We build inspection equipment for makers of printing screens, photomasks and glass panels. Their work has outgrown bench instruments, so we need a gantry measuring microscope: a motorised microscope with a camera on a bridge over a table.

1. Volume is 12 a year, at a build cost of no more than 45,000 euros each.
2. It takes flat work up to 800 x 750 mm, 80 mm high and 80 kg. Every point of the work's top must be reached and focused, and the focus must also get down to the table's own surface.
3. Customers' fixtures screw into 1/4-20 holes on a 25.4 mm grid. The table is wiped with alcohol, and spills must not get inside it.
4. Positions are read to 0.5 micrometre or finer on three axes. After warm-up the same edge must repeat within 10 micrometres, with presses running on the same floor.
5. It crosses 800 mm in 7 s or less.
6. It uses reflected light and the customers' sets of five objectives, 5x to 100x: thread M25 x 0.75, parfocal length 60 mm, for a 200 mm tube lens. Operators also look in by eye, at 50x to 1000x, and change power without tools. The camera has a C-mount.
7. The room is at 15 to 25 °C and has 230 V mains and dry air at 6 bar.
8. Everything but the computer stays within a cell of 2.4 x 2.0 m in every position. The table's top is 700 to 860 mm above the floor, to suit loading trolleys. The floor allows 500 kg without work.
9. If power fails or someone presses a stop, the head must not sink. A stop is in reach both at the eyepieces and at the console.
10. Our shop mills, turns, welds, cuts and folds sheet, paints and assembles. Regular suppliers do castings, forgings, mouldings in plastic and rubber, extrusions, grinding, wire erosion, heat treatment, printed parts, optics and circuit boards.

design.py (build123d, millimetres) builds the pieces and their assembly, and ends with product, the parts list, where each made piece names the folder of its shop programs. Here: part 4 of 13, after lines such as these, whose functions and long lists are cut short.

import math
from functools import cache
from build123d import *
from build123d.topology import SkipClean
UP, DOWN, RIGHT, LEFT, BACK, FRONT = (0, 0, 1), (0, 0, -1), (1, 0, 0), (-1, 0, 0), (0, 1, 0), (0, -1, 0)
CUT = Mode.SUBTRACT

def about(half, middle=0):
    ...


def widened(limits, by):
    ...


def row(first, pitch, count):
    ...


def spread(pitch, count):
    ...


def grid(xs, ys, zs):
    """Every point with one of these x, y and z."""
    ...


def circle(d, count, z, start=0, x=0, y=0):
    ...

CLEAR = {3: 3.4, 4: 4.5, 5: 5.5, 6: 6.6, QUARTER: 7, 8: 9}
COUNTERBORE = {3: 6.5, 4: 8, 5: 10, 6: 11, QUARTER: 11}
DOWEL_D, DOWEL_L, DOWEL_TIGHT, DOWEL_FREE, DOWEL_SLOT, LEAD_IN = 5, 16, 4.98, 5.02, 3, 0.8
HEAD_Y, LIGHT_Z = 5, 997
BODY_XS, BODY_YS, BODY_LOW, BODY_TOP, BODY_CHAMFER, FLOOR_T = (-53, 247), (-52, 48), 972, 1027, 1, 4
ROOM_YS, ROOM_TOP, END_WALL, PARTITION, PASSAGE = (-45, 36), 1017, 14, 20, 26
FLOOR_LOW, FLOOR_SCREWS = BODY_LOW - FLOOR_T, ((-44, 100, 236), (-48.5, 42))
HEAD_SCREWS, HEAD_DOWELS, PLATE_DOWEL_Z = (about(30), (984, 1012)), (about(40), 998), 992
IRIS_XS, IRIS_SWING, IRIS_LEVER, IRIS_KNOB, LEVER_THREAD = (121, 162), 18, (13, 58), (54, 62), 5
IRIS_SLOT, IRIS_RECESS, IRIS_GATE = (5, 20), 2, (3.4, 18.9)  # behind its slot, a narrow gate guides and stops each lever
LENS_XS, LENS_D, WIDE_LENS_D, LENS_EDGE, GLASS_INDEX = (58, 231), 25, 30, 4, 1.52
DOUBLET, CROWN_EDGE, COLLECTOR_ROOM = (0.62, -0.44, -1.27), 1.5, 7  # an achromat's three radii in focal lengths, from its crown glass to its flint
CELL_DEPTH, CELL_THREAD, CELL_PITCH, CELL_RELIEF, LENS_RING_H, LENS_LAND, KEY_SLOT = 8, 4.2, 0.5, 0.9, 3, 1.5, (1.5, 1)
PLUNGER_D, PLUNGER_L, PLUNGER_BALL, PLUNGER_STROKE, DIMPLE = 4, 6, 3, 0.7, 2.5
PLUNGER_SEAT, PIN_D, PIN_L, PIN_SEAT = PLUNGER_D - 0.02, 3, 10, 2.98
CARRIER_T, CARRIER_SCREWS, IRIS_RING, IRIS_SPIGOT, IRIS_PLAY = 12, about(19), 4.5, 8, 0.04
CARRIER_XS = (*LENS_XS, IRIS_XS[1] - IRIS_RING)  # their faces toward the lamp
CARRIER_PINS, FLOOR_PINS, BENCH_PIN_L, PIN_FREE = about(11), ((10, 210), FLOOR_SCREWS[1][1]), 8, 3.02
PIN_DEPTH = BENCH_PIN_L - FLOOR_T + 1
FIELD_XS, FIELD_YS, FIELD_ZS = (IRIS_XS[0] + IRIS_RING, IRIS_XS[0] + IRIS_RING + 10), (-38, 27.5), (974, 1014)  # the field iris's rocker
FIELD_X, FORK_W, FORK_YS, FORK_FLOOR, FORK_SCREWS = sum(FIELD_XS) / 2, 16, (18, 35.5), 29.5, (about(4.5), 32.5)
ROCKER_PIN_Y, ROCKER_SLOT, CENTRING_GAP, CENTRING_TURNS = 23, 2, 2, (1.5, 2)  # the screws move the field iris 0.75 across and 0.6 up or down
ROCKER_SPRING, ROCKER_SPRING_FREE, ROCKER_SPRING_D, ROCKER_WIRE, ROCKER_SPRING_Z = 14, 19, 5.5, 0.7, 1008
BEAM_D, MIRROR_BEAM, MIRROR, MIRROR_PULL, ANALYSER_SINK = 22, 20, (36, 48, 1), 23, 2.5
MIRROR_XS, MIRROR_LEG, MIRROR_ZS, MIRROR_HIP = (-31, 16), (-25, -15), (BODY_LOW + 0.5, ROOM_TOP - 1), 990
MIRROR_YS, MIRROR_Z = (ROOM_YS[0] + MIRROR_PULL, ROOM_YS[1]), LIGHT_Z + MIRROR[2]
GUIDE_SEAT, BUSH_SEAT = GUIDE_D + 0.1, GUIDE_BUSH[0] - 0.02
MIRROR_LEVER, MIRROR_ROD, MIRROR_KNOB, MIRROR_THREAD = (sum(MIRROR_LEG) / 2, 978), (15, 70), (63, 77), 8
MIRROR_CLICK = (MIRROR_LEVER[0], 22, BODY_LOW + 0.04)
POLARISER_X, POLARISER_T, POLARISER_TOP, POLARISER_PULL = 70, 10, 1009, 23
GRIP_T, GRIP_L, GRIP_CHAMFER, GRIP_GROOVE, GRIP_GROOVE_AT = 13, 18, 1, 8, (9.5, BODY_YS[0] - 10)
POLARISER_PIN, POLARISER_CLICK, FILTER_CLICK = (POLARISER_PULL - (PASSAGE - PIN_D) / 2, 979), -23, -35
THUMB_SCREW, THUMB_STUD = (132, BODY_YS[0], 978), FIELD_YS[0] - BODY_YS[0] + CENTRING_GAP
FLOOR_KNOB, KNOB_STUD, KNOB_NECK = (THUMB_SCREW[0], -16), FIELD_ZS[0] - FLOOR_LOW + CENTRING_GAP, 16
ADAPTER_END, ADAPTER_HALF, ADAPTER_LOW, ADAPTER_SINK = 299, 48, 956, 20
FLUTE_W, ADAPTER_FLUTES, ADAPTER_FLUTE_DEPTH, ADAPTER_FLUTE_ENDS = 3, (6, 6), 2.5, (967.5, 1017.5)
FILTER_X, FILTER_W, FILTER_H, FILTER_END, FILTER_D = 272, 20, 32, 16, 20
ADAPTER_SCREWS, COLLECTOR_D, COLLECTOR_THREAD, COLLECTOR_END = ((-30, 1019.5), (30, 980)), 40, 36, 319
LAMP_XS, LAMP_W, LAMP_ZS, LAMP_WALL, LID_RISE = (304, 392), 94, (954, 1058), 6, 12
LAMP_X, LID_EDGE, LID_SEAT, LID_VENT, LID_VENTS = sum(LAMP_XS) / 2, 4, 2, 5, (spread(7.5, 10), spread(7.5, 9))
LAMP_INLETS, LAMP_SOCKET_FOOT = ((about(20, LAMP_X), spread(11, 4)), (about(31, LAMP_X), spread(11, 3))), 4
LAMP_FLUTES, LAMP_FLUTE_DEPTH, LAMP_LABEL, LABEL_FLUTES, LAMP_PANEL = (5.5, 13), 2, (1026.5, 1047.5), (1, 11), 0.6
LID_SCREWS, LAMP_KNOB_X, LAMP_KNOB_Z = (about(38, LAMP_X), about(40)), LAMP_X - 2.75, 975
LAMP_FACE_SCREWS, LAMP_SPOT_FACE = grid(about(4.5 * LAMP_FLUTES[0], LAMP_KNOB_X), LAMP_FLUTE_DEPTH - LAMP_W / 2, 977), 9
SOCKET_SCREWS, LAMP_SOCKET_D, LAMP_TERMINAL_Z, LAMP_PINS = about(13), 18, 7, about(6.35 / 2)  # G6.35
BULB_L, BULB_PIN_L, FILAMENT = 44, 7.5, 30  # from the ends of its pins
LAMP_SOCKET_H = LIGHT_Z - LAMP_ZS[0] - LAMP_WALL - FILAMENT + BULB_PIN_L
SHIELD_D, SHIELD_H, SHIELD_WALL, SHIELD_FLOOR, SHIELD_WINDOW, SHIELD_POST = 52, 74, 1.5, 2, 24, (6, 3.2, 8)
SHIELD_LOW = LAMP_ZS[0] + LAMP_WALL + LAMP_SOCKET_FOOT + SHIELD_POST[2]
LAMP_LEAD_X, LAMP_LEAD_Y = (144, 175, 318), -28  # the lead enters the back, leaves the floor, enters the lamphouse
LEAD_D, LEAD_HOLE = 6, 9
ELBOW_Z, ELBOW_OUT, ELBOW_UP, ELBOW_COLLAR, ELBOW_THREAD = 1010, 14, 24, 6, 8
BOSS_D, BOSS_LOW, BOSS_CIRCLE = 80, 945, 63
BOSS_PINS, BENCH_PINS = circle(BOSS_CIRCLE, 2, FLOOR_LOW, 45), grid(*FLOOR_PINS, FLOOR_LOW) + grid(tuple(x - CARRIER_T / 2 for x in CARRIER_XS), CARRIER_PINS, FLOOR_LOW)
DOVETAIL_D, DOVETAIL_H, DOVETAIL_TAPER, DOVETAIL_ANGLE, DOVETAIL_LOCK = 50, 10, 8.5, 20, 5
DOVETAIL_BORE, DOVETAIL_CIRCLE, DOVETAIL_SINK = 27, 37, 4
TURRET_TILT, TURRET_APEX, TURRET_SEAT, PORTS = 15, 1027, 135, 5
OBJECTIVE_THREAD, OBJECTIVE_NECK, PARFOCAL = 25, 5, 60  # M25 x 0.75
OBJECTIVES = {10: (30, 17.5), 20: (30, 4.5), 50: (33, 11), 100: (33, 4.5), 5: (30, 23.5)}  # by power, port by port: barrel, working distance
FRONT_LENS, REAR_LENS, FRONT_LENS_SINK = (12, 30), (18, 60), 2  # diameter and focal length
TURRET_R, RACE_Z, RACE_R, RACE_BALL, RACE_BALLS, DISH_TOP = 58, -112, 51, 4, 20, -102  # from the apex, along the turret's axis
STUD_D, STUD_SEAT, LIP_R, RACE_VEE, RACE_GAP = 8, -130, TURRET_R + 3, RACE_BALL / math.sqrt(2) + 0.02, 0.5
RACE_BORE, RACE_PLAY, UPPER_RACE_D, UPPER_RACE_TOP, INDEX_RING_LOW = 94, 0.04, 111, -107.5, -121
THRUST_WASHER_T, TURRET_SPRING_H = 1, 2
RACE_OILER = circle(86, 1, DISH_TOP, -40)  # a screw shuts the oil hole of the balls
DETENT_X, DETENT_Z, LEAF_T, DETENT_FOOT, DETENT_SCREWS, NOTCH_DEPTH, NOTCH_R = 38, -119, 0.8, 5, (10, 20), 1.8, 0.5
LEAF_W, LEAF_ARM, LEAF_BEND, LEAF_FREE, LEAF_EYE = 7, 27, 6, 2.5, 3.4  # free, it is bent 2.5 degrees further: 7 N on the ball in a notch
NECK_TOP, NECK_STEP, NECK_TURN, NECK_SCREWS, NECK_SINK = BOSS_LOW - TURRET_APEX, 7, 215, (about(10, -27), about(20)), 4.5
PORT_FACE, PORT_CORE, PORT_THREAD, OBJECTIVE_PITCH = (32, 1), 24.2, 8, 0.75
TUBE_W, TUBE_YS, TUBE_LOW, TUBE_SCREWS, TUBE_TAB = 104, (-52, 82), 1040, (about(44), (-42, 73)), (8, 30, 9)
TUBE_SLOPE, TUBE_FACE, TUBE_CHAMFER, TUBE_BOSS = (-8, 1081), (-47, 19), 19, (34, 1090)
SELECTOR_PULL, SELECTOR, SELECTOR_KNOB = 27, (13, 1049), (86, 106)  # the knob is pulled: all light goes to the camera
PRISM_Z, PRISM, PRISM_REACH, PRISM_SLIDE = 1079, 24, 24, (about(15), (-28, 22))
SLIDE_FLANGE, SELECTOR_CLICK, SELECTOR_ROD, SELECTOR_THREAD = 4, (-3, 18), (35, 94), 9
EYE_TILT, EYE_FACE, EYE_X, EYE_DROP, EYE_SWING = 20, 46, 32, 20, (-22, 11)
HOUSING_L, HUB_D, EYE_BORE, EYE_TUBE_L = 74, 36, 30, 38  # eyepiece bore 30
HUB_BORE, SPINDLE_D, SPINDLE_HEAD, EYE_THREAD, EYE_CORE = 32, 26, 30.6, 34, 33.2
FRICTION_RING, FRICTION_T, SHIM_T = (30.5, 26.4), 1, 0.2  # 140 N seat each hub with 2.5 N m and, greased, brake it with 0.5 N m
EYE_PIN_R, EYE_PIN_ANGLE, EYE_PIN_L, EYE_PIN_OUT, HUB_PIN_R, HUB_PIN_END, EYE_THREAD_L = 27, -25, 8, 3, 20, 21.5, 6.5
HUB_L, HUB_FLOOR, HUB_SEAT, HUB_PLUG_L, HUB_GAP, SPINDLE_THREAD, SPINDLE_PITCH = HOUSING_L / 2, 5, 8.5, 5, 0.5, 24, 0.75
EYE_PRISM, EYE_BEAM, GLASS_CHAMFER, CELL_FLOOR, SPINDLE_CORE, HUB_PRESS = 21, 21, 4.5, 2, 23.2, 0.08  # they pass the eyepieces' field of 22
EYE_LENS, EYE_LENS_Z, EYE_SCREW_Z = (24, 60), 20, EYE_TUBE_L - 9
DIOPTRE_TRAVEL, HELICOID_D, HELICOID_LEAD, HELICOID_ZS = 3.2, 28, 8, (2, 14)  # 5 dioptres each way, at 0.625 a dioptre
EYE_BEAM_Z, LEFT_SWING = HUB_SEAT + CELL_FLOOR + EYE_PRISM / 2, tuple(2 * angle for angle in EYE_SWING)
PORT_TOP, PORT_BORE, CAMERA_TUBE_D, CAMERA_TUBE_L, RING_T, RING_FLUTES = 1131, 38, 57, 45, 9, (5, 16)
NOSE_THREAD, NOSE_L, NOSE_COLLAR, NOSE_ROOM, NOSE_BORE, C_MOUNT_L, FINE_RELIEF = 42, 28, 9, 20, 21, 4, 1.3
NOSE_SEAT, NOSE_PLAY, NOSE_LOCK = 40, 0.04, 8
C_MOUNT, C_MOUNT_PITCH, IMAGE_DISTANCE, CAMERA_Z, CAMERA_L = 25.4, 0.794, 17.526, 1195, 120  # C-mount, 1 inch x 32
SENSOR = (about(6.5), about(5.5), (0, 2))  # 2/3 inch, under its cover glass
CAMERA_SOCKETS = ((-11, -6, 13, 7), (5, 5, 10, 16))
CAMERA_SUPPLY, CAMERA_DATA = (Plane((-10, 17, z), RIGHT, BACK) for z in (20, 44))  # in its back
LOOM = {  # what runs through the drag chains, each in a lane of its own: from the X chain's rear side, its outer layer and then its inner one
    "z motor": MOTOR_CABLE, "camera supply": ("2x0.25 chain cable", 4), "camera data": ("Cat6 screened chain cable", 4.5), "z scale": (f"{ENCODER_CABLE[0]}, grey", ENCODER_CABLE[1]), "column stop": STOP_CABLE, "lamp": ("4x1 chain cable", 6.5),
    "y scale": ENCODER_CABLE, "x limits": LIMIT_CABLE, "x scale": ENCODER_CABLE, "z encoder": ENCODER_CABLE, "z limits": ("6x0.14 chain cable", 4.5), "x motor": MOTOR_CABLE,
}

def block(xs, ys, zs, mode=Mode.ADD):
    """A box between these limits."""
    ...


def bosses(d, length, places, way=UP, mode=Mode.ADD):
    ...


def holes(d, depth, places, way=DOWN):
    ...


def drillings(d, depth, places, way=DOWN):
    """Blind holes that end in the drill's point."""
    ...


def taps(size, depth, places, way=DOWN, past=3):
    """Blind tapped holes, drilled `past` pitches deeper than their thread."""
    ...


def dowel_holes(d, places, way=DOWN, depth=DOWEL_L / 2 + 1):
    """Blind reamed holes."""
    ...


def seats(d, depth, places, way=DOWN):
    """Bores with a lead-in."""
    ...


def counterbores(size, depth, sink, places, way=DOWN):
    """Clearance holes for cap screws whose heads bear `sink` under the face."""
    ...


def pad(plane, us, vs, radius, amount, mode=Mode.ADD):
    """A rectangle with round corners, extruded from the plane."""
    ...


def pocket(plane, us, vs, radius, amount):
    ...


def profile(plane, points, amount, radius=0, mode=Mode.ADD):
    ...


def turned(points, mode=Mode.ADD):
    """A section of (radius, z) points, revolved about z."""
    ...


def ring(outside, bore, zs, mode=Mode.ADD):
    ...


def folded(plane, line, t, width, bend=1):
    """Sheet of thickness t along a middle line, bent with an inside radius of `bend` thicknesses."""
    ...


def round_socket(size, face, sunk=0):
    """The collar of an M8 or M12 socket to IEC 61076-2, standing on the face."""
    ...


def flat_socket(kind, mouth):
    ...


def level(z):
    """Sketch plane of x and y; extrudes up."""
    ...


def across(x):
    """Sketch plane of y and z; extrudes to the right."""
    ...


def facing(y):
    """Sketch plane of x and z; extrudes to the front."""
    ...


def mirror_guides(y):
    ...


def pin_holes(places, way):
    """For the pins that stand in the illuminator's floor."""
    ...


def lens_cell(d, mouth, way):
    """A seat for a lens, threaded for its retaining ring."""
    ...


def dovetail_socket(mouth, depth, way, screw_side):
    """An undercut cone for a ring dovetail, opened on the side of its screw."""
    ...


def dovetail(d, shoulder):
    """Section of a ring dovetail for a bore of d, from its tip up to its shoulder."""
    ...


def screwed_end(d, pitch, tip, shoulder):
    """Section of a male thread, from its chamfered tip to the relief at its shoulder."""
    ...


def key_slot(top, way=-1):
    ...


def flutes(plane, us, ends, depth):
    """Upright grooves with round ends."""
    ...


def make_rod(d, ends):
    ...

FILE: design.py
@cache
def make_illuminator_body():
    (left, right), (front, back), depth = BODY_XS, BODY_YS, ROOM_TOP - BODY_LOW
    wall, back_wall = ROOM_YS[0] - front, back - ROOM_YS[1]
    with BuildPart() as body:
        pad(level(BODY_LOW), BODY_XS, BODY_YS, 3, BODY_TOP - BODY_LOW)
        chamfer(body.edges().group_by(Axis.Z)[-1], BODY_CHAMFER)
        for xs in ((left + END_WALL, POLARISER_X - PARTITION / 2), (POLARISER_X + PARTITION / 2, right - END_WALL)):
            pocket(level(BODY_LOW), xs, ROOM_YS, 8, depth)
        block(about(PARTITION / 2, POLARISER_X), about(PASSAGE / 2), (BODY_LOW, POLARISER_TOP), CUT)
        block(about(POLARISER_T / 2, POLARISER_X), (front, 0), (BODY_LOW, POLARISER_TOP), CUT)
        pocket(level(BODY_LOW), about(POLARISER_T / 2, POLARISER_X), (0, back - 6), 4.5, POLARISER_TOP - BODY_LOW)
        for (width, length), reach in ((IRIS_SLOT, IRIS_RECESS), (IRIS_GATE, wall)):
            with BuildSketch(facing(front)):
                with Locations(*[(x, LIGHT_Z) for x in IRIS_XS]):
                    SlotOverall(length, width, rotation=90)
            extrude(amount=-reach, mode=CUT)
        holes(PASSAGE, END_WALL, grid(right, 0, LIGHT_Z), LEFT)
        dovetail_socket((0, 0, BODY_TOP), BODY_TOP - ROOM_TOP, DOWN, FRONT)
        holes(4, -front, grid(0, front, BODY_TOP - DOVETAIL_LOCK), BACK)
        holes(3, wall, [THUMB_SCREW], BACK)
        holes(4.1, wall, grid(MIRROR_LEVER[0], front, MIRROR_LEVER[1]), BACK)
        holes(GUIDE_SEAT, wall, mirror_guides(front), BACK)
        holes(GUIDE_SEAT, back_wall, mirror_guides(back), FRONT)
        taps(3, 8, grid(*FLOOR_SCREWS, BODY_LOW), UP)
        pin_holes(grid(*FLOOR_PINS, BODY_LOW)[:1], UP)
        with BuildSketch(level(BODY_LOW)):  # the far pin sits in a slot, which sets only the direction
            with Locations(grid(*FLOOR_PINS, 0)[1]):
                SlotCenterToCenter(DOWEL_SLOT, PIN_FREE)
        extrude(amount=PIN_DEPTH, mode=CUT)
        holes(6, back_wall + 1, grid(HEAD_SCREWS[0], back, HEAD_SCREWS[1]), FRONT)
        dowel_holes(DOWEL_FREE, grid(HEAD_DOWELS[0], back, HEAD_DOWELS[1]), FRONT, 8.5)
        taps(4, 9.5, [(right, y, z) for y, z in ADAPTER_SCREWS], LEFT)
        holes(12, back_wall, grid(LAMP_LEAD_X[0], back, ELBOW_Z), FRONT)
    return body.part


@cache
def make_illuminator_floor():
    with BuildPart() as floor:
        pad(level(FLOOR_LOW), BODY_XS, BODY_YS, 3, FLOOR_T)
        holes(PASSAGE, FLOOR_T, grid(0, 0, BODY_LOW))
        drillings(DIMPLE, 1.5, grid(POLARISER_X, (POLARISER_CLICK, POLARISER_CLICK - POLARISER_PULL), BODY_LOW))
        drillings(DIMPLE, 1.5, grid(MIRROR_CLICK[0], row(MIRROR_CLICK[1], -MIRROR_PULL, 2), BODY_LOW))
        holes(CLEAR[3], FLOOR_T, grid(*FLOOR_SCREWS, BODY_LOW) + grid(tuple(x - CARRIER_T / 2 for x in CARRIER_XS), CARRIER_SCREWS, BODY_LOW))
        holes(3, FLOOR_T, grid(*FLOOR_KNOB, BODY_LOW))
        holes(CLEAR[3], FLOOR_T, [(FIELD_X + x, y, z) for x, y, z in grid(*FORK_SCREWS, BODY_LOW)])
        holes(PIN_SEAT, FLOOR_T, BENCH_PINS + BOSS_PINS, UP)
        holes(CLEAR[4], FLOOR_T, circle(BOSS_CIRCLE, 4, BODY_LOW))
        holes(LEAD_HOLE, FLOOR_T, grid(LAMP_LEAD_X[1], LAMP_LEAD_Y, BODY_LOW))
    return floor.part


@cache
def make_turret_boss():
    with BuildPart() as boss:
        r = BOSS_D / 2
        turned([(PASSAGE / 2, BOSS_LOW), (r - 6, BOSS_LOW), (r, BOSS_LOW + 10), (r, FLOOR_LOW), (PASSAGE / 2, FLOOR_LOW)])
        dovetail_socket((0, 0, BOSS_LOW), DOVETAIL_H + 1, UP, LEFT)
        taps(4, 8, circle(BOSS_CIRCLE, 4, FLOOR_LOW))
        pin_holes(BOSS_PINS, DOWN)
        holes(4, r, grid(-r, 0, BOSS_LOW + DOVETAIL_LOCK), RIGHT)
    return boss.part


def carrier_plate():
    block((-CARRIER_T, 0), about(24), (BODY_LOW, ROOM_TOP - 2))
    taps(3, 8, grid(-CARRIER_T / 2, CARRIER_SCREWS, BODY_LOW), UP)
    pin_holes(grid(-CARRIER_T / 2, CARRIER_PINS, BODY_LOW), UP)


@cache
def make_optic_carrier():
    with BuildPart() as carrier:
        carrier_plate()
        holes(BEAM_D, CARRIER_T, grid(0, 0, LIGHT_Z), LEFT)
        lens_cell(LENS_D, (0, 0, LIGHT_Z), LEFT)
    return carrier.part


@cache
def make_iris_carrier():  # the iris is turned until its lever's throw lies in the gate, and a set screw locks it
    with BuildPart() as carrier:
        carrier_plate()
        holes(LENS_D, CARRIER_T, grid(0, 0, LIGHT_Z), LEFT)
        holes(3, LENS_D, grid(-IRIS_SPIGOT / 2, 0, LIGHT_Z), UP)
    return carrier.part


@cache
def make_iris_rocker():  # carries the field iris; it slides and rocks on the fork's pin, and a spring holds it to both centring screws
    with BuildPart() as rocker:
        block(FIELD_XS, FIELD_YS, FIELD_ZS)
        holes(LENS_D, FIELD_XS[1] - FIELD_XS[0], grid(FIELD_XS[0], 0, LIGHT_Z), RIGHT)
        with BuildSketch(across(FIELD_XS[0])):
            with Locations((ROCKER_PIN_Y, LIGHT_Z)):
                SlotCenterToCenter(ROCKER_SLOT, PIN_D + IRIS_PLAY)
        extrude(amount=FIELD_XS[1] - FIELD_XS[0], mode=CUT)
        holes(3, LENS_D, grid(FIELD_XS[0] + IRIS_SPIGOT / 2, 0, LIGHT_Z), UP)
        holes(ROCKER_SPRING_D + 0.5, ROCKER_SPRING, grid(FIELD_X, FORK_FLOOR, ROCKER_SPRING_Z), FRONT)
    return rocker.part


@cache
def make_rocker_fork():
    with BuildPart() as fork:
        block(about(FORK_W / 2, FIELD_X), FORK_YS, (BODY_LOW, FIELD_ZS[1]))
        block(widened(FIELD_XS, IRIS_PLAY / 2), (FORK_YS[0], FORK_FLOOR), (BODY_LOW, FIELD_ZS[1]), CUT)
        holes(PIN_SEAT, FORK_W, grid(FIELD_X + FORK_W / 2, ROCKER_PIN_Y, LIGHT_Z), LEFT)
        taps(3, 8, [(FIELD_X + x, y, z) for x, y, z in grid(*FORK_SCREWS, BODY_LOW)], UP)
    return fork.part


@cache
def make_doublet_glass(d, focus, k):  # the crown (0) or the flint (1) of a cemented achromat
    r, land = d / 2, d / 2 - LENS_LAND
    zs, radii = (0, CROWN_EDGE, LENS_EDGE)[k:k + 2], [focus * share for share in DOUBLET[k:k + 2]]
    poles = [(0, z - radius * (1 - math.sqrt(1 - (land / radius) ** 2))) for z, radius in zip(zs, radii)]
    with BuildPart() as lens:
        with BuildSketch(Plane.XZ):
            with BuildLine():
                Line(*poles)
                Polyline((land, zs[0]), (r, zs[0]), (r, zs[1]), (land, zs[1]))
                for pole, z in zip(poles, zs):
                    TangentArc(pole, (land, z), tangent=(1, 0))
            make_face()
        revolve(axis=Axis.Z)
    return lens.part


@cache
def make_lens(d, focus):  # its flat side lies on z = 0
    radius = (GLASS_INDEX - 1) * focus
    crown = LENS_EDGE + radius - math.sqrt(radius ** 2 - (d / 2 - LENS_LAND) ** 2)
    with BuildPart() as lens:
        with BuildSketch(Plane.XZ):
            with BuildLine():
                Polyline((0, crown), (0, 0), (d / 2, 0), (d / 2, LENS_EDGE), (d / 2 - LENS_LAND, LENS_EDGE))
                TangentArc((0, crown), (d / 2 - LENS_LAND, LENS_EDGE), tangent=(1, 0))
            make_face()
        revolve(axis=Axis.Z)
    return lens.part


@cache
def make_iris_body():
    with BuildPart() as iris:
        r, seat = (LENS_D - IRIS_PLAY) / 2, -IRIS_RING - IRIS_SPIGOT
        turned([(9, seat), (r, seat), (r, -IRIS_RING), (17, -IRIS_RING), (17, -2.55), (11, -2.55), (11, 2.55), (17, 2.55), (17, IRIS_RING), (9, IRIS_RING)])
    return iris.part


@cache
def make_iris_ring():
    with BuildPart() as iris:
        ring(34, 22.1, about(2.5))
        holes(3, 4, grid(17, 0, 0), LEFT)
    return iris.part


def make_iris_lever():
    return make_rod(3, IRIS_LEVER)


@cache
def make_iris_knob():
    low, top = IRIS_KNOB
    with BuildPart() as knob:
        turned([(0, low), (3.5, low), (3.5, top - 1), (2.5, top), (0, top)])
        taps(3, LEVER_THREAD, grid(0, 0, low), UP)
    return knob.part


@cache
def make_mirror_block():  # the half mirror lies under both bores: pushed in, it gives bright field; pulled, it brings the analyser, crossed with the polariser
    (left, right), (heel, toe), (low, top), (front, back) = MIRROR_XS, MIRROR_LEG, MIRROR_ZS, MIRROR_YS
    knee = (toe, MIRROR_Z + toe)
    with BuildPart() as holder:
        with BuildSketch(facing(back)) as side:
            Polygon((heel, low), (toe, low), knee, (right, MIRROR_Z + right), (right, top), (left, top), (left, MIRROR_HIP), align=None)
            fillet(side.vertices().sort_by_distance(knee)[0], 7.5)
        extrude(amount=back - front)
        holes(MIRROR_BEAM, top - low, grid(0, (0, MIRROR_PULL), top))
        holes(BEAM_D + 0.5, ANALYSER_SINK, grid(0, MIRROR_PULL, top))
        holes(BUSH_SEAT, back - front, mirror_guides(front), BACK)
        taps(4, MIRROR_THREAD + 0.5, grid(MIRROR_LEVER[0], front, MIRROR_LEVER[1]), BACK)
        dowel_holes(PLUNGER_SEAT, [MIRROR_CLICK], UP, PLUNGER_L)
    return holder.part


@cache
def make_mirror_rod():
    return make_rod(4, MIRROR_ROD)


@cache
def make_mirror_knob():
    low, top = MIRROR_KNOB
    with BuildPart() as knob:
        turned([(0, low), (3, low), (3.5, low + 1), (3.5, top - 0.5), (3, top), (0, top)])
        taps(4, MIRROR_THREAD + 0.5, grid(0, 0, low), UP)
    return knob.part


@cache
def make_half_mirror():
    with BuildPart() as mirror_glass:
        Box(*MIRROR, align=(Align.CENTER, Align.CENTER, Align.MAX))
    return mirror_glass.part


@cache
def make_polariser_slider():
    front, xs, zs = BODY_YS[0], about(POLARISER_T / 2 - 0.04), (BODY_LOW + 0.04, POLARISER_TOP - 0.04)
    with BuildPart() as slider:
        block(xs, (front, ROOM_YS[1] + 1), zs)
        block(about(GRIP_T / 2), (front - GRIP_L, front), zs)
        chamfer(slider.edges().filter_by(Axis.Z).group_by(Axis.Y)[0], GRIP_CHAMFER)
        holes(GRIP_GROOVE, POLARISER_TOP - BODY_LOW, grid(about(GRIP_GROOVE_AT[0]), GRIP_GROOVE_AT[1], POLARISER_TOP))
        holes(FILTER_D - 2, POLARISER_T, grid(xs[1], (0, POLARISER_PULL), LIGHT_Z), LEFT)
        holes(FILTER_D + 0.1, 3, grid(xs[1], POLARISER_PULL, LIGHT_Z), LEFT)
        holes(PIN_SEAT, POLARISER_T, grid(xs[1], *POLARISER_PIN), LEFT)  # a pin stops it when pulled
        dowel_holes(PLUNGER_SEAT, grid(0, POLARISER_CLICK, zs[0]), UP, PLUNGER_L)
    return slider.part


@cache
def make_filter_glass(d=FILTER_D, t=2):
    with BuildPart() as glass:
        bosses(d, t, grid(0, 0, 0))
    return glass.part


@cache
def make_thumb_screw():  # centres the field iris across
    with BuildPart() as screw:
        turned([(0, -THUMB_STUD), (0.5, -THUMB_STUD), (1.5, 0.5 - THUMB_STUD), (1.5, 0), (4, 0), (4, 2), (2, 2), (2, 14), (3.5, 14), (3.5, 24), (0, 24)])
    return screw.part


@cache
def make_floor_knob():  # centres the field iris up and down
    with BuildPart() as knob:
        turned([(0, -KNOB_STUD), (0.5, -KNOB_STUD), (1.5, 0.5 - KNOB_STUD), (1.5, 0), (4, 0), (4, KNOB_NECK), (8, KNOB_NECK), (8, KNOB_NECK + 10), (6, KNOB_NECK + 12), (0, KNOB_NECK + 12)])
        holes(2, 12, circle(17, 10, KNOB_NECK + 12))
    return knob.part


@cache
def make_head_socket():
    with BuildPart() as socket:
        bosses(12, ELBOW_THREAD, grid(0, 0, 0), FRONT)
        bosses(16, ELBOW_COLLAR, grid(0, 0, 0), BACK)
        holes(12, ELBOW_COLLAR - 1, grid(0, ELBOW_COLLAR, 0), FRONT)
    return socket.part


@cache
def make_lamp_plug():
    with BuildPart() as plug:
        bosses(12, ELBOW_COLLAR - 1, grid(0, ELBOW_COLLAR, 0), FRONT)
        pad(facing(ELBOW_OUT + 8), about(8), about(8), 5, ELBOW_OUT + 8 - ELBOW_COLLAR)
        bosses(13, ELBOW_UP, grid(0, ELBOW_OUT, 0))
        holes(LOOM["lamp"][1], ELBOW_UP / 2, grid(0, ELBOW_OUT, ELBOW_UP))
    return plug.part


@cache
def make_lamp_adapter():
    left, front = BODY_XS[1], -ADAPTER_HALF
    with BuildPart() as adapter:
        pad(across(left), about(ADAPTER_HALF), (ADAPTER_LOW, BODY_TOP), 4, ADAPTER_END - left)
        for ends in zip(ADAPTER_FLUTE_ENDS, (ADAPTER_LOW, BODY_TOP)):
            flutes(facing(front), [FILTER_X + x for x in spread(*ADAPTER_FLUTES)], ends, ADAPTER_FLUTE_DEPTH)
        holes(PASSAGE, ADAPTER_END - left, grid(left, 0, LIGHT_Z), RIGHT)
        seats(COLLECTOR_D, DOVETAIL_H + 1, grid(ADAPTER_END, 0, LIGHT_Z), LEFT)
        pocket(facing(front), about(FILTER_W / 2, FILTER_X), about(FILTER_H / 2, LIGHT_Z), 5.5, front - FILTER_END)
        holes(4, 2 * ADAPTER_HALF, grid(ADAPTER_END - DOVETAIL_LOCK, front, LIGHT_Z), BACK)
        holes(PLUNGER_SEAT, FILTER_X - left, grid(left, FILTER_CLICK, LIGHT_Z), RIGHT)
        counterbores(4, ADAPTER_END - left, ADAPTER_SINK, [(ADAPTER_END, y, z) for y, z in ADAPTER_SCREWS], LEFT)
    return adapter.part


@cache
def make_filter_holder():
    with BuildPart() as holder:
        pad(facing(FILTER_END), about(FILTER_W / 2 - 0.05), about(FILTER_H / 2 - 0.05), 5.5, FILTER_END + ADAPTER_HALF + 6)
        drillings(DIMPLE, 1.5, grid(-FILTER_W / 2, FILTER_CLICK, 0), RIGHT)
        holes(FILTER_D - 2, FILTER_W, grid(FILTER_W / 2, 0, 0), LEFT)
        holes(FILTER_D + 0.1, FILTER_W / 2, grid(FILTER_W / 2, 0, 0), LEFT)
    return holder.part


@cache
def make_collector_tube():  # of an insulator: it is the only bridge between the lamphouse and the head
    start, flange = ADAPTER_END - DOVETAIL_H, LAMP_XS[0]
    with BuildPart() as tube:
        turned([(BEAM_D / 2, start), *dovetail(COLLECTOR_D, ADAPTER_END), (28, ADAPTER_END), (28, flange), *screwed_end(COLLECTOR_THREAD, 1, COLLECTOR_END, flange)[::-1], (BEAM_D / 2, COLLECTOR_END)])
        lens_cell(LENS_D, (0, 0, start), UP)
        lens_cell(WIDE_LENS_D, (0, 0, COLLECTOR_END), DOWN)
        holes(WIDE_LENS_D - 2 * LENS_LAND, CELL_DEPTH + COLLECTOR_ROOM, grid(0, 0, COLLECTOR_END))
    return tube.part


def lamphouse_plan(z, height, mode=Mode.ADD):
    (left, right), half = LAMP_XS, LAMP_W / 2
    profile(level(z), [(left, -half), (right, -half), (right, half), (left, half)], height, 7, mode)


@cache
def make_lamphouse():
    (left, right), (low, top), half, (first, last) = LAMP_XS, LAMP_ZS, LAMP_W / 2, LABEL_FLUTES
    xs = [LAMP_X + x for x in spread(*LAMP_FLUTES)]
    with BuildPart() as house:
        lamphouse_plan(low, top - low)
        flutes(facing(half), xs, LAMP_ZS, -LAMP_FLUTE_DEPTH)  # cooling ribs
        flutes(facing(-half), xs[:first] + xs[last:], LAMP_ZS, LAMP_FLUTE_DEPTH)
        for ends in zip(LAMP_LABEL, LAMP_ZS):
            flutes(facing(-half), xs[first:last], ends, LAMP_FLUTE_DEPTH)
        pocket(level(top), (left + LAMP_WALL, right - LAMP_WALL), about(half - LAMP_WALL), 18, low + LAMP_WALL - top)
        pocket(across(right), (8 - half, 12), (low + 8, top - 5), 3, -LAMP_PANEL)
        holes(COLLECTOR_THREAD, LAMP_WALL, grid(left, 0, LIGHT_Z), RIGHT)
        taps(3, 8, grid(*LID_SCREWS, top))
        holes(3, LAMP_WALL, grid(LAMP_X, SOCKET_SCREWS, low), UP)
        holes(7, LAMP_WALL, [p for rows in LAMP_INLETS for p in grid(*rows, low)], UP)  # air inlets
        holes(LEAD_HOLE, LAMP_WALL, grid(LAMP_LEAD_X[2], LAMP_LEAD_Y, low), UP)
        for d, depth in ((5, LAMP_WALL), (COUNTERBORE[5], LAMP_FLUTE_DEPTH)):
            holes(d, depth, grid(LAMP_KNOB_X, -half, LAMP_KNOB_Z), BACK)
        holes(LAMP_SPOT_FACE, LAMP_FLUTE_DEPTH, LAMP_FACE_SCREWS, FRONT)
        holes(3, 2 * LAMP_WALL, LAMP_FACE_SCREWS, BACK)
    return house.part

@cache
def make_lamphouse_lid():
    top, half = LAMP_ZS[1], LAMP_W / 2
    with BuildPart() as lid:
        with BuildSketch(across(LAMP_XS[0])):
            with BuildLine():
                Polyline((-half, top + LID_EDGE), (-half, top), (half, top), (half, top + LID_EDGE))
                ThreePointArc((half, top + LID_EDGE), (0, top + LID_RISE), (-half, top + LID_EDGE))
            make_face()
        extrude(amount=LAMP_XS[1] - LAMP_XS[0], dir=RIGHT)
        lamphouse_plan(top, LID_RISE, Mode.INTERSECT)
        holes(LID_VENT, LID_RISE, [(LAMP_X + x, y, z) for x, y, z in grid(*LID_VENTS, top)], UP)
        counterbores(3, LID_RISE, LID_RISE - LID_SEAT, grid(*LID_SCREWS, top + LID_RISE))
    return lid.part


@cache
def make_lamp_shield():  # a bright chimney on ceramic posts: it gives the lamp's heat to the draught, and shades the air inlets
    with BuildPart() as shield:
        ring(SHIELD_D, LAMP_SOCKET_D + 1, (0, SHIELD_H))
        holes(SHIELD_D - 2 * SHIELD_WALL, SHIELD_H - SHIELD_FLOOR, grid(0, 0, SHIELD_H))
        holes(CLEAR[3], SHIELD_FLOOR, grid(0, SOCKET_SCREWS, 0), UP)
        holes(SHIELD_WINDOW, SHIELD_D, grid(0, 0, LIGHT_Z - SHIELD_LOW), LEFT)
    return shield.part


@cache
def make_lamp_socket():
    with BuildPart() as socket:
        pad(level(0), about(8), about(17), 5, LAMP_SOCKET_FOOT)
        bosses(LAMP_SOCKET_D, LAMP_SOCKET_H, grid(0, 0, 0))
        holes(2.4, LAMP_SOCKET_D / 2, grid(0, LAMP_PINS, LAMP_TERMINAL_Z), LEFT)
        holes(1, 8, grid(0, LAMP_PINS, LAMP_SOCKET_H))
        holes(3.2, LAMP_SOCKET_FOOT, grid(0, SOCKET_SCREWS, LAMP_SOCKET_FOOT))
    return socket.part


@cache
def make_halogen_lamp():
    with BuildPart() as lamp:
        turned([(0, 0), (5.5, 0), (5.5, 29), (2, 34), (0, BULB_L - BULB_PIN_L)])
        bosses(1, BULB_PIN_L, grid(0, LAMP_PINS, 0), DOWN)
    return lamp.part


# ======== Turret: from the point where the objectives' axes meet

PORT_FRAMES = [Rot(0, 0, a) * Rot(0, TURRET_TILT, 0) * Pos(0, 0, -TURRET_SEAT) for a in row(0, 360 / PORTS, PORTS)]
NOTCH_ROOT = TURRET_R - NOTCH_DEPTH
NOTCHES = [[tuple(Vector(x, NOTCH_ROOT + abs(x)).rotate(Axis.Z, a))[:2] for x in (0, RACE_BALL, -RACE_BALL)] for a in row(0, 360 / PORTS, PORTS)]
DETENT_BALL = Vector(0, NOTCH_ROOT + RACE_BALL / math.sqrt(2), DETENT_Z)
LEAF_FRAME = Pos(DETENT_BALL) * Rot(0, 0, LEAF_BEND) * Pos(0, (math.sqrt(RACE_BALL ** 2 - LEAF_EYE ** 2) + LEAF_T) / 2, 0)  # in the leaf's eye, x along its arm
LEAF_KNEE, LEAF_TIP = ((LEAF_FRAME * Pos(x, 0, 0)).position for x in (LEAF_ARM, -4))
LEAF_SEAT = LEAF_KNEE.Y - LEAF_T / 2


def ball_race():
    turned([(RACE_R - RACE_VEE, RACE_Z), (RACE_R, RACE_Z - RACE_VEE), (RACE_R + RACE_VEE, RACE_Z), (RACE_R, RACE_Z + RACE_VEE)], CUT)


@cache
def make_turret_neck():  # upright, on the dish's leaning top
    lean = Rot(0, -TURRET_TILT, 0)
    with BuildPart() as neck:
        with BuildSketch(level(NECK_TOP - NECK_STEP).rotated((0, 0, NECK_TURN))) as plan:
            Circle(32)
            RectangleRounded(60, 26, 3, align=(Align.MIN, Align.CENTER))
            fillet(plan.vertices().sort_by_distance((32, 0))[:2], 4.5)
        extrude(amount=-25)
        bosses(64, NECK_STEP, grid(0, 0, NECK_TOP), DOWN)
        split(bisect_by=Plane(lean).offset(DISH_TOP))
        holes(BEAM_D, TURRET_SEAT, grid(0, 0, 0))
        taps(3, 7.5, circle(DOVETAIL_CIRCLE, 3, NECK_TOP))
        taps(4, 8.5, [(lean * Pos(p)).position for p in grid(*NECK_SCREWS, DISH_TOP)], lean.z_axis.direction)
    return neck.part


@cache
def make_fixed_dish():
    under = RACE_Z + RACE_GAP
    with BuildPart() as dish:
        turned([(3, under), (TURRET_R + 0.5, under), (TURRET_R + 0.5, RACE_Z - 3), (LIP_R, RACE_Z - 3), (LIP_R, DISH_TOP - 3), (TURRET_R - 3, DISH_TOP), (3, DISH_TOP)])
        ring(UPPER_RACE_D + 0.5, RACE_BORE - RACE_PLAY, (under, UPPER_RACE_TOP), CUT)
        holes(25, DISH_TOP - under, grid(round((DISH_TOP + under) / 2 * math.tan(math.radians(TURRET_TILT)), 1), 0, DISH_TOP))
        counterbores(4, DISH_TOP - under, NECK_SINK, grid(*NECK_SCREWS, under), UP)
        holes(3, DISH_TOP - under, grid(DETENT_X, DETENT_SCREWS, DISH_TOP) + RACE_OILER)
    return dish.part


@cache
def make_detent_block():
    toe, top, leg, low = DETENT_SCREWS[0] - 6, DISH_TOP + DETENT_FOOT, LIP_R - 6, DETENT_Z - 4
    with BuildPart() as angle:
        profile(across(DETENT_X - 9), [(toe, DISH_TOP), (leg, DISH_TOP), (leg, low), (LEAF_SEAT, low), (LEAF_SEAT, top), (toe, top)], 18)
        fillet(angle.edges().sort_by_distance((DETENT_X, leg, DISH_TOP))[0], 4.5)
        holes(CLEAR[3], DETENT_FOOT, grid(DETENT_X, DETENT_SCREWS, top))
        holes(3, LEAF_SEAT - leg, grid(about(4, DETENT_X), LEAF_SEAT, DETENT_Z), FRONT)
    return angle.part


@cache
def make_turning_dish():
    a, top, spigot = math.radians(TURRET_TILT), RACE_Z - RACE_GAP, (RACE_BORE - RACE_PLAY) / 2
    cone = [(r, (r * math.sin(a) - TURRET_SEAT - PORT_FACE[1]) / math.cos(a)) for r in (10, TURRET_R)]
    with BuildPart() as dish:
        turned([(STUD_D / 2, STUD_SEAT), (10, STUD_SEAT), *cone, (TURRET_R, INDEX_RING_LOW), (spigot, INDEX_RING_LOW), (spigot, top), (STUD_D / 2, top)])
        for port in PORT_FRAMES:
            holes(PORT_FACE[0], 2 * PORT_FACE[1], [port.position], port.position)
            holes(OBJECTIVE_THREAD, PORT_THREAD, [port.position], -port.position)
            holes(PORT_CORE, TURRET_SEAT, [port.position], -port.position)
    return dish.part


@cache
def make_upper_race():  # nitrided and polished
    with BuildPart() as race:
        ring(UPPER_RACE_D, RACE_BORE, (RACE_Z + RACE_GAP, UPPER_RACE_TOP))
        ball_race()
    return race.part


@cache
def make_index_ring():  # the lower race, with a vee for each objective; nitrided and polished
    with BuildPart() as race:
        ring(2 * TURRET_R, RACE_BORE, (INDEX_RING_LOW, RACE_Z - RACE_GAP))
        ball_race()
        for vee in NOTCHES:
            profile(level(INDEX_RING_LOW), vee, RACE_Z - INDEX_RING_LOW, NOTCH_R, CUT)
    return race.part


@cache
def make_ball_spacer():
    with BuildPart() as spacer:
        ring(2 * RACE_R + 9, 2 * RACE_R - 9, about(0.4))
        holes(RACE_BALL + 0.1, 1, circle(2 * RACE_R, RACE_BALLS, 0.5))
    return spacer.part


@cache
def make_turret_stud():  # tightened on its shoulder and locked with compound; its spring loads the balls, which alone centre the dish
    r, head = STUD_D / 2 - 0.1, STUD_SEAT - THRUST_WASHER_T - TURRET_SPRING_H
    with BuildPart() as stud:
        turned([(0, head - 4), (8, head - 4), (8, head), (r, head), (r, RACE_Z + RACE_GAP), *screwed_end(6, 1, DISH_TOP - 0.5, RACE_Z + RACE_GAP)[::-1], (0, DISH_TOP - 0.5)])
        key_slot(head - 4, 1)
    return stud.part


@cache
def make_detent_leaf():  # the ball turns in its eye
    with BuildPart() as leaf:
        folded(level(DETENT_Z - LEAF_W / 2), [(DETENT_X + 9, LEAF_KNEE.Y), *[(p.X, p.Y) for p in (LEAF_KNEE, LEAF_TIP)]], LEAF_T, LEAF_W, bend=4)
        holes(CLEAR[3], 1, grid(about(4, DETENT_X), LEAF_SEAT, DETENT_Z), BACK)
        holes(LEAF_EYE, RACE_BALL, [DETENT_BALL], LEAF_FRAME.y_axis.direction)
    return leaf.part


@cache
def make_objective(power):
    d, distance = OBJECTIVES[power]
    r, neck, tip, front, rear = d / 2, OBJECTIVE_THREAD / 2, distance - PARFOCAL, FRONT_LENS[0] / 2, REAR_LENS[0] / 2
    nose = [(front + 3, tip), (r - 2, tip + 2), (r - 1, tip + 9), (r, tip + 10)]
    shoulder = [(r, -2), (neck + 2, 0), (neck, 0), (neck, OBJECTIVE_NECK)]
    bore = [(rear, OBJECTIVE_NECK), (rear, -LENS_EDGE), (rear - 1, -LENS_EDGE), (front, tip + 12), (front, tip + FRONT_LENS_SINK), (front - 1, tip + FRONT_LENS_SINK), (front, tip)]
    with BuildPart() as objective:
        turned([*nose, *shoulder, *bore])
    return objective.part


# ======== Trinocular tube and camera

EYE_PLANE = Plane((0, 0, PRISM_Z), RIGHT, (0, -math.cos(math.radians(EYE_TILT)), math.sin(math.radians(EYE_TILT)))).offset(EYE_FACE)
EYE_PIN, = circle(2 * EYE_PIN_R, 1, 0, EYE_PIN_ANGLE)
CHIN, BROW = (EYE_PLANE.from_local_coords((0, v)) for v in TUBE_FACE)
SLIDE_WAY = (PRISM_SLIDE[0][0], PRISM_SLIDE[0][1] + SELECTOR_PULL)
# Rooms in the tube's underside, for the prism, its slide's flanges and lightness: x, y, corner radius, roof
TUBE_ROOMS = [
    (SLIDE_WAY, PRISM_SLIDE[1], 6, PRISM_Z + 20),
    (SLIDE_WAY, widened(PRISM_SLIDE[1], SLIDE_FLANGE + 0.3), 6, TUBE_LOW + SLIDE_FLANGE),
    (about(36), (PRISM_SLIDE[1][1] + 10, TUBE_YS[1] - 8), 8, TUBE_LOW + 34),
]


@cache
def make_tube_base():
    half, (front, back), (reach, length, thickness) = TUBE_W / 2, TUBE_YS, TUBE_TAB
    with BuildPart() as base:
        profile(level(BODY_TOP), [(half, front), (half, back), (-half, back), (-half, front + length), (-half - reach, front + length), (-half - reach, front)], TUBE_LOW - BODY_TOP, 3)
        block((-half - reach, -half), TUBE_YS, (BODY_TOP, TUBE_LOW - thickness), CUT)
        holes(DOVETAIL_BORE, TUBE_LOW - BODY_TOP, grid(0, 0, TUBE_LOW))
        lens_cell(WIDE_LENS_D, (0, 0, TUBE_LOW), DOWN)
        drillings(DIMPLE, 1.5, grid(row(SELECTOR_CLICK[0], SELECTOR_PULL, 2), SELECTOR_CLICK[1], TUBE_LOW))
        taps(3, 7.5, circle(DOVETAIL_CIRCLE, 3, BODY_TOP), UP)
        counterbores(3, TUBE_LOW - BODY_TOP, 4, grid(*TUBE_SCREWS, BODY_TOP), UP)
    return base.part


@cache
def make_tube_body():
    half, (front, back), inward = TUBE_W / 2, TUBE_YS, -EYE_PLANE.z_dir
    with BuildPart() as body:
        profile(across(-half), [(front, TUBE_LOW), (back, TUBE_LOW), (back, TUBE_SLOPE[1]), (TUBE_SLOPE[0], BROW.Z), (BROW.Y, BROW.Z), (CHIN.Y, CHIN.Z)], TUBE_W)
        for side in (1, -1):
            corner = [(side * (half - TUBE_CHAMFER), 0), (side * half, TUBE_CHAMFER), (side * half, 0)]
            profile(Plane(EYE_PLANE.origin, RIGHT, EYE_PLANE.y_dir).offset(-70), corner, 110, mode=CUT)
        turned([(0, TUBE_BOSS[1]), TUBE_BOSS, (TUBE_BOSS[0] - 3, PORT_TOP), (0, PORT_TOP)])
        for xs, ys, radius, roof in TUBE_ROOMS:
            pocket(level(TUBE_LOW), xs, ys, radius, roof - TUBE_LOW)
        holes(PORT_BORE, DOVETAIL_H + 1, grid(0, 0, PORT_TOP))
        holes(BEAM_D, PORT_TOP - PRISM_Z, grid(0, 0, PORT_TOP))
        holes(4, TUBE_BOSS[0], grid(0, 0, PORT_TOP - DOVETAIL_LOCK), BACK)
        holes(SPINDLE_THREAD, HUB_PLUG_L + 1.5, [EYE_PLANE.origin], inward)
        holes(SPINDLE_CORE, EYE_FACE - PRISM_REACH, [EYE_PLANE.origin], inward)
        holes(PIN_SEAT, EYE_PIN_L - EYE_PIN_OUT + 1, [EYE_PLANE.from_local_coords(EYE_PIN)], inward)
        holes(4.1, half - SLIDE_WAY[1], grid(half, *SELECTOR), LEFT)
        taps(3, 9, grid(*TUBE_SCREWS, TUBE_LOW), UP)
    return body.part


@cache
def make_prism_slide():
    (xs, ys), low, top = PRISM_SLIDE, TUBE_LOW + 0.04, PRISM_Z - PRISM_REACH
    with BuildPart() as slide:
        pad(level(low), xs, widened(ys, -0.04), 6.5, top - low)
        pad(level(low), xs, widened(ys, SLIDE_FLANGE), 6.5, SLIDE_FLANGE - 0.08)
        holes(BEAM_D, top - low, grid(0, 0, top))
        taps(4, SELECTOR_THREAD - 0.5, grid(xs[1], *SELECTOR), LEFT)
        dowel_holes(PLUNGER_SEAT, grid(*SELECTOR_CLICK, low), UP, PLUNGER_L)
    return slide.part


@cache
def make_roof_prism():  # pushed in, it sends all light to the eyes by two reflections, so that the image is not mirrored; the camera never looks through it
    s, tilt = PRISM / 2, math.radians(EYE_TILT)
    exit_face, ridge = EYE_PLANE.offset(PRISM_REACH - EYE_FACE), Vector(0, -math.cos(tilt), 1 + math.sin(tilt))
    brow, chin = (exit_face.from_local_coords((0, v)) for v in (s, -s))
    rise, low = s * ridge.Z / -ridge.Y, PRISM_Z - PRISM_REACH
    with BuildPart() as prism:
        profile(across(-s), [(s, low), (s, PRISM_Z - rise), (-s, PRISM_Z + rise), (brow.Y, brow.Z), (chin.Y, chin.Z), (chin.Y, low)], PRISM)
        profile(Plane((0, 0, PRISM_Z), RIGHT, ridge).offset(-2 * PRISM), [(0, 0), (-2 * PRISM, -2 * PRISM), (2 * PRISM, -2 * PRISM)], 4 * PRISM, mode=Mode.INTERSECT)
    return prism.part


def make_selector_rod():
    return make_rod(4, SELECTOR_ROD)


@cache
def make_selector_knob():
    low, top = SELECTOR_KNOB
    with BuildPart() as knob:
        turned([(0, low), (2.8, low), (4, low + 2), (4, top - 0.5), (3.5, top), (0, top)])
        taps(4, SELECTOR_THREAD + 1, grid(0, 0, low), UP)
    return knob.part


@cache
def make_eye_spindle():  # hollow, locked with compound; a housing turns on it, braked by the washer under its flange
    r, bore, head = SPINDLE_D / 2 - 0.02, EYE_BEAM / 2, HUB_FLOOR + SHIM_T + FRICTION_T
    with BuildPart() as spindle:
        turned([(bore, -HUB_PLUG_L), *screwed_end(SPINDLE_THREAD, SPINDLE_PITCH, -HUB_PLUG_L, 0), (r, 0), (r, head), (SPINDLE_HEAD / 2, head), (SPINDLE_HEAD / 2, head + 2), (bore, head + 2)])
        key_slot(head + 2)
    return spindle.part


@cache
def make_hub_plug():  # pressed into the right housing, it takes the left one's spindle
    r, bore = (HUB_BORE + HUB_PRESS) / 2, SPINDLE_THREAD / 2
    with BuildPart() as plug:
        turned([(bore, -HUB_PLUG_L), (r - 0.5, -HUB_PLUG_L), (r, 0.5 - HUB_PLUG_L), (r, 0), (bore, 0)])
    return plug.part


@cache
def make_hub_cap():
    r, rim = (HUB_BORE + HUB_PRESS) / 2, HUB_D / 2
    with BuildPart() as cap:
        turned([(0, -5), (r - 0.5, -5), (r, -4.5), (r, 0), (rim, 0), (rim, 1), (rim - 0.5, 1.5), (0, 1.5)])
    return cap.part


@cache
def make_prism_cell(bore):  # open toward +x
    s = EYE_PRISM / 2
    with BuildPart() as cell:
        ring(bore - 0.1, EYE_BEAM, (-s - CELL_FLOOR, s))
        pocket(level(-s), (-s - 0.5, bore), about(s + 0.03), 5, EYE_PRISM)
    return cell.part


@cache
def make_glass_cube():
    with BuildPart() as cube:
        Box(EYE_PRISM, EYE_PRISM, EYE_PRISM)
        chamfer(cube.edges().filter_by(Axis.Z), GLASS_CHAMFER)
    return cube.part


@cache
def make_eye_prism():  # takes the light from below and sends it along +x
    with BuildPart() as prism:
        add(make_glass_cube())
        split(bisect_by=Plane((0, 0, 0), z_dir=(1, 0, -1)))
    return prism.part


def hub_base(side):
    """The right housing (1) has the rear half of the hub, the left one the front half."""
    return HUB_L * (side < 0)


def prism_housing(side):
    base, eye = hub_base(side), (side * EYE_X, -EYE_DROP)
    web = max(base, HUB_GAP)
    with BuildSketch(mode=Mode.PRIVATE) as body:
        Polygon(*[(side * u, v) for u, v in ((8, 13), (38, 12), (60, -6), (60, -32), (42, -48), (14, -44), (10, -14))][::-side], align=None)
        fillet(body.vertices(), 9)
    with BuildSketch(level(web), mode=Mode.PRIVATE) as with_hub:
        add(body.sketch)
        Circle(HUB_D / 2)
        fillet([v for v in with_hub.vertices() if abs(math.hypot(v.X, v.Y) - HUB_D / 2) < 0.01 and abs(v.Y) > 1], 9)
    add(extrude(Pos(0, 0, HUB_GAP) * body.sketch, HOUSING_L - HUB_GAP, dir=UP, mode=Mode.PRIVATE))
    holes(HUB_D + 2 * HUB_GAP, HOUSING_L, grid(0, 0, 0), UP)
    extrude(with_hub.sketch, base + HUB_L - web, dir=UP)
    bosses(HUB_D, HUB_GAP, grid(0, 0, base))
    holes(SPINDLE_D, HUB_L, grid(0, 0, base + HUB_L))
    holes(HUB_BORE - 1, HUB_L - HUB_FLOOR, grid(0, 0, base + HUB_L))
    holes(HUB_BORE, HUB_L - HUB_SEAT, grid(0, 0, base + HUB_L))
    holes(EYE_THREAD, EYE_THREAD_L, grid(*eye, HOUSING_L))
    holes(EYE_CORE, EYE_THREAD_L + 2, grid(*eye, HOUSING_L))
    holes(EYE_BORE, HOUSING_L - base - HUB_SEAT, grid(*eye, HOUSING_L))
    holes(EYE_BEAM, 2 * HUB_D, grid(*eye, base + EYE_BEAM_Z), -Vector(eye))  # drilled from under the other housing; the prism's cell closes it


def pin_track(radius, angles, depth, overrun):
    """A groove whose ends meet a stop pin at these angles, `overrun` past their centres."""
    short = math.degrees(overrun / radius)
    with BuildSketch(mode=Mode.PRIVATE) as track:
        SlotArc(CenterArc((0, 0), radius, angles[0] + short, angles[1] - angles[0] - 2 * short, mode=Mode.PRIVATE), 2 * PIN_D)
    extrude(track.sketch, depth, dir=UP, mode=CUT)


@cache
def make_right_prism_housing():
    with BuildPart() as housing:
        prism_housing(1)
        pin_track(EYE_PIN_R, [EYE_PIN_ANGLE + angle for angle in EYE_SWING], EYE_PIN_OUT + HUB_GAP, 1.45)
        holes(PIN_SEAT, HUB_D / 2, grid(0, 0, HUB_FLOOR / 2), LEFT)
    return housing.part


@cache
def make_left_prism_housing():  # the pin in the right one's hub stops it at eye distances of 55 and 74
    with BuildPart() as housing:
        prism_housing(-1)
        pin_track(HUB_PIN_R, [180 - angle for angle in LEFT_SWING[::-1]], HUB_FLOOR, 1)
    return housing.part


@cache
def make_eyepiece_tube():
    bore, tip = EYE_BORE / 2, 1.5 - EYE_THREAD_L
    grip = [(19, 0), (19, 2), (22, 3), (22, 16), (21, 17), (19, 17), (19, 19), (20.5, 19)]
    with BuildPart() as tube:
        turned([(bore, tip), *screwed_end(EYE_THREAD, SPINDLE_PITCH, tip, 0), *grip, (20.5, EYE_TUBE_L - 1), (19.5, EYE_TUBE_L), (bore, EYE_TUBE_L)])
        holes(3, 10, grid(0, -22, EYE_SCREW_Z), BACK)
    return tube.part


@cache
def make_eyepiece():
    r, bore, (floor, top) = EYE_BORE / 2 - 0.02, HELICOID_D / 2, (z - DIOPTRE_TRAVEL for z in HELICOID_ZS)
    with BuildPart() as eyepiece:
        turned([(12, -24), (r, -24), (r, 0), (17.5, 0), (17.5, top), (bore, top), (bore, floor - 0.5), (11, floor - 0.5), (11, -10)])
    return eyepiece.part


@cache
def make_dioptre_ring():  # the eyepiece's head; it carries the lens on a helicoid, whose damping grease keeps the setting
    r, (tip, shoulder) = HELICOID_D / 2 - 0.02, HELICOID_ZS
    with BuildPart() as head:
        turned([(11, tip), (r, tip), (r, shoulder), (17.5, shoulder), (19.5, 16), (19.5, 27), (17.5, 30), (13, 30), (12, 27), (12, EYE_LENS_Z), (11, EYE_LENS_Z)])
    return head.part


@cache
def make_camera_tube():
    r, top = CAMERA_TUBE_D / 2, CAMERA_TUBE_L
    with BuildPart() as tube:
        turned([(BEAM_D / 2, -DOVETAIL_H), *dovetail(PORT_BORE, 0), (r, 0), (r - 1, top), (BEAM_D / 2, top)])
        seats(NOSE_SEAT, NOSE_ROOM, grid(0, 0, top))
        holes(4, r, grid(0, 0, top - NOSE_LOCK), FRONT)
        lens_cell(LENS_D, (0, 0, -DOVETAIL_H), UP)
    return tube.part


@cache
def make_focus_lock_ring():
    with BuildPart() as lock:
        ring(CAMERA_TUBE_D - 3, NOSE_THREAD, (0, RING_T))
        holes(RING_FLUTES[0], RING_T, circle(CAMERA_TUBE_D, RING_FLUTES[1], RING_T))
    return lock.part


@cache
def make_camera_nose():  # C-mount; the ring sets the focus, the nose turns until the pixel rows follow X, and a set screw locks it
    r, bore, low, seat = CAMERA_TUBE_D / 2, NOSE_BORE / 2, -NOSE_COLLAR, (NOSE_SEAT - NOSE_PLAY) / 2
    spigot = [(bore, low - NOSE_L), (seat - LEAD_IN, low - NOSE_L), (seat, low - NOSE_L + LEAD_IN), (seat, low - RING_T)]
    with BuildPart() as nose:
        turned([*spigot, *screwed_end(NOSE_THREAD, 1, low - RING_T, low), (r, low), (r, -1), (r - 1, 0), *screwed_end(C_MOUNT, C_MOUNT_PITCH, C_MOUNT_L, 0)[::-1], (bore, C_MOUNT_L)])
    return nose.part


@cache
def make_camera():
    with BuildPart() as camera:
        pad(level(0), about(22), about(17), 2.5, CAMERA_L)
        block((21.2, 22), about(0.8, 5), (3, CAMERA_L), CUT)
        holes(C_MOUNT, 6, grid(0, 0, 0), UP)
        holes(18, IMAGE_DISTANCE + SENSOR[2][1], grid(0, 0, 0), UP)
        holes(3, 0.8, grid(about(12), -17, 6) + grid(0, -17, CAMERA_L - 5), BACK)
        for x, y, d, height in CAMERA_SOCKETS:
            bosses(d, height, grid(x, y, CAMERA_L))
            holes(d - 3, 5, grid(x, y, CAMERA_L + height))
        round_socket(8, CAMERA_SUPPLY)
        flat_socket("RJ45", CAMERA_DATA)
    return camera.part


@cache
def make_camera_sensor():
    with BuildPart() as sensor:
        block(*SENSOR)
    return sensor.part
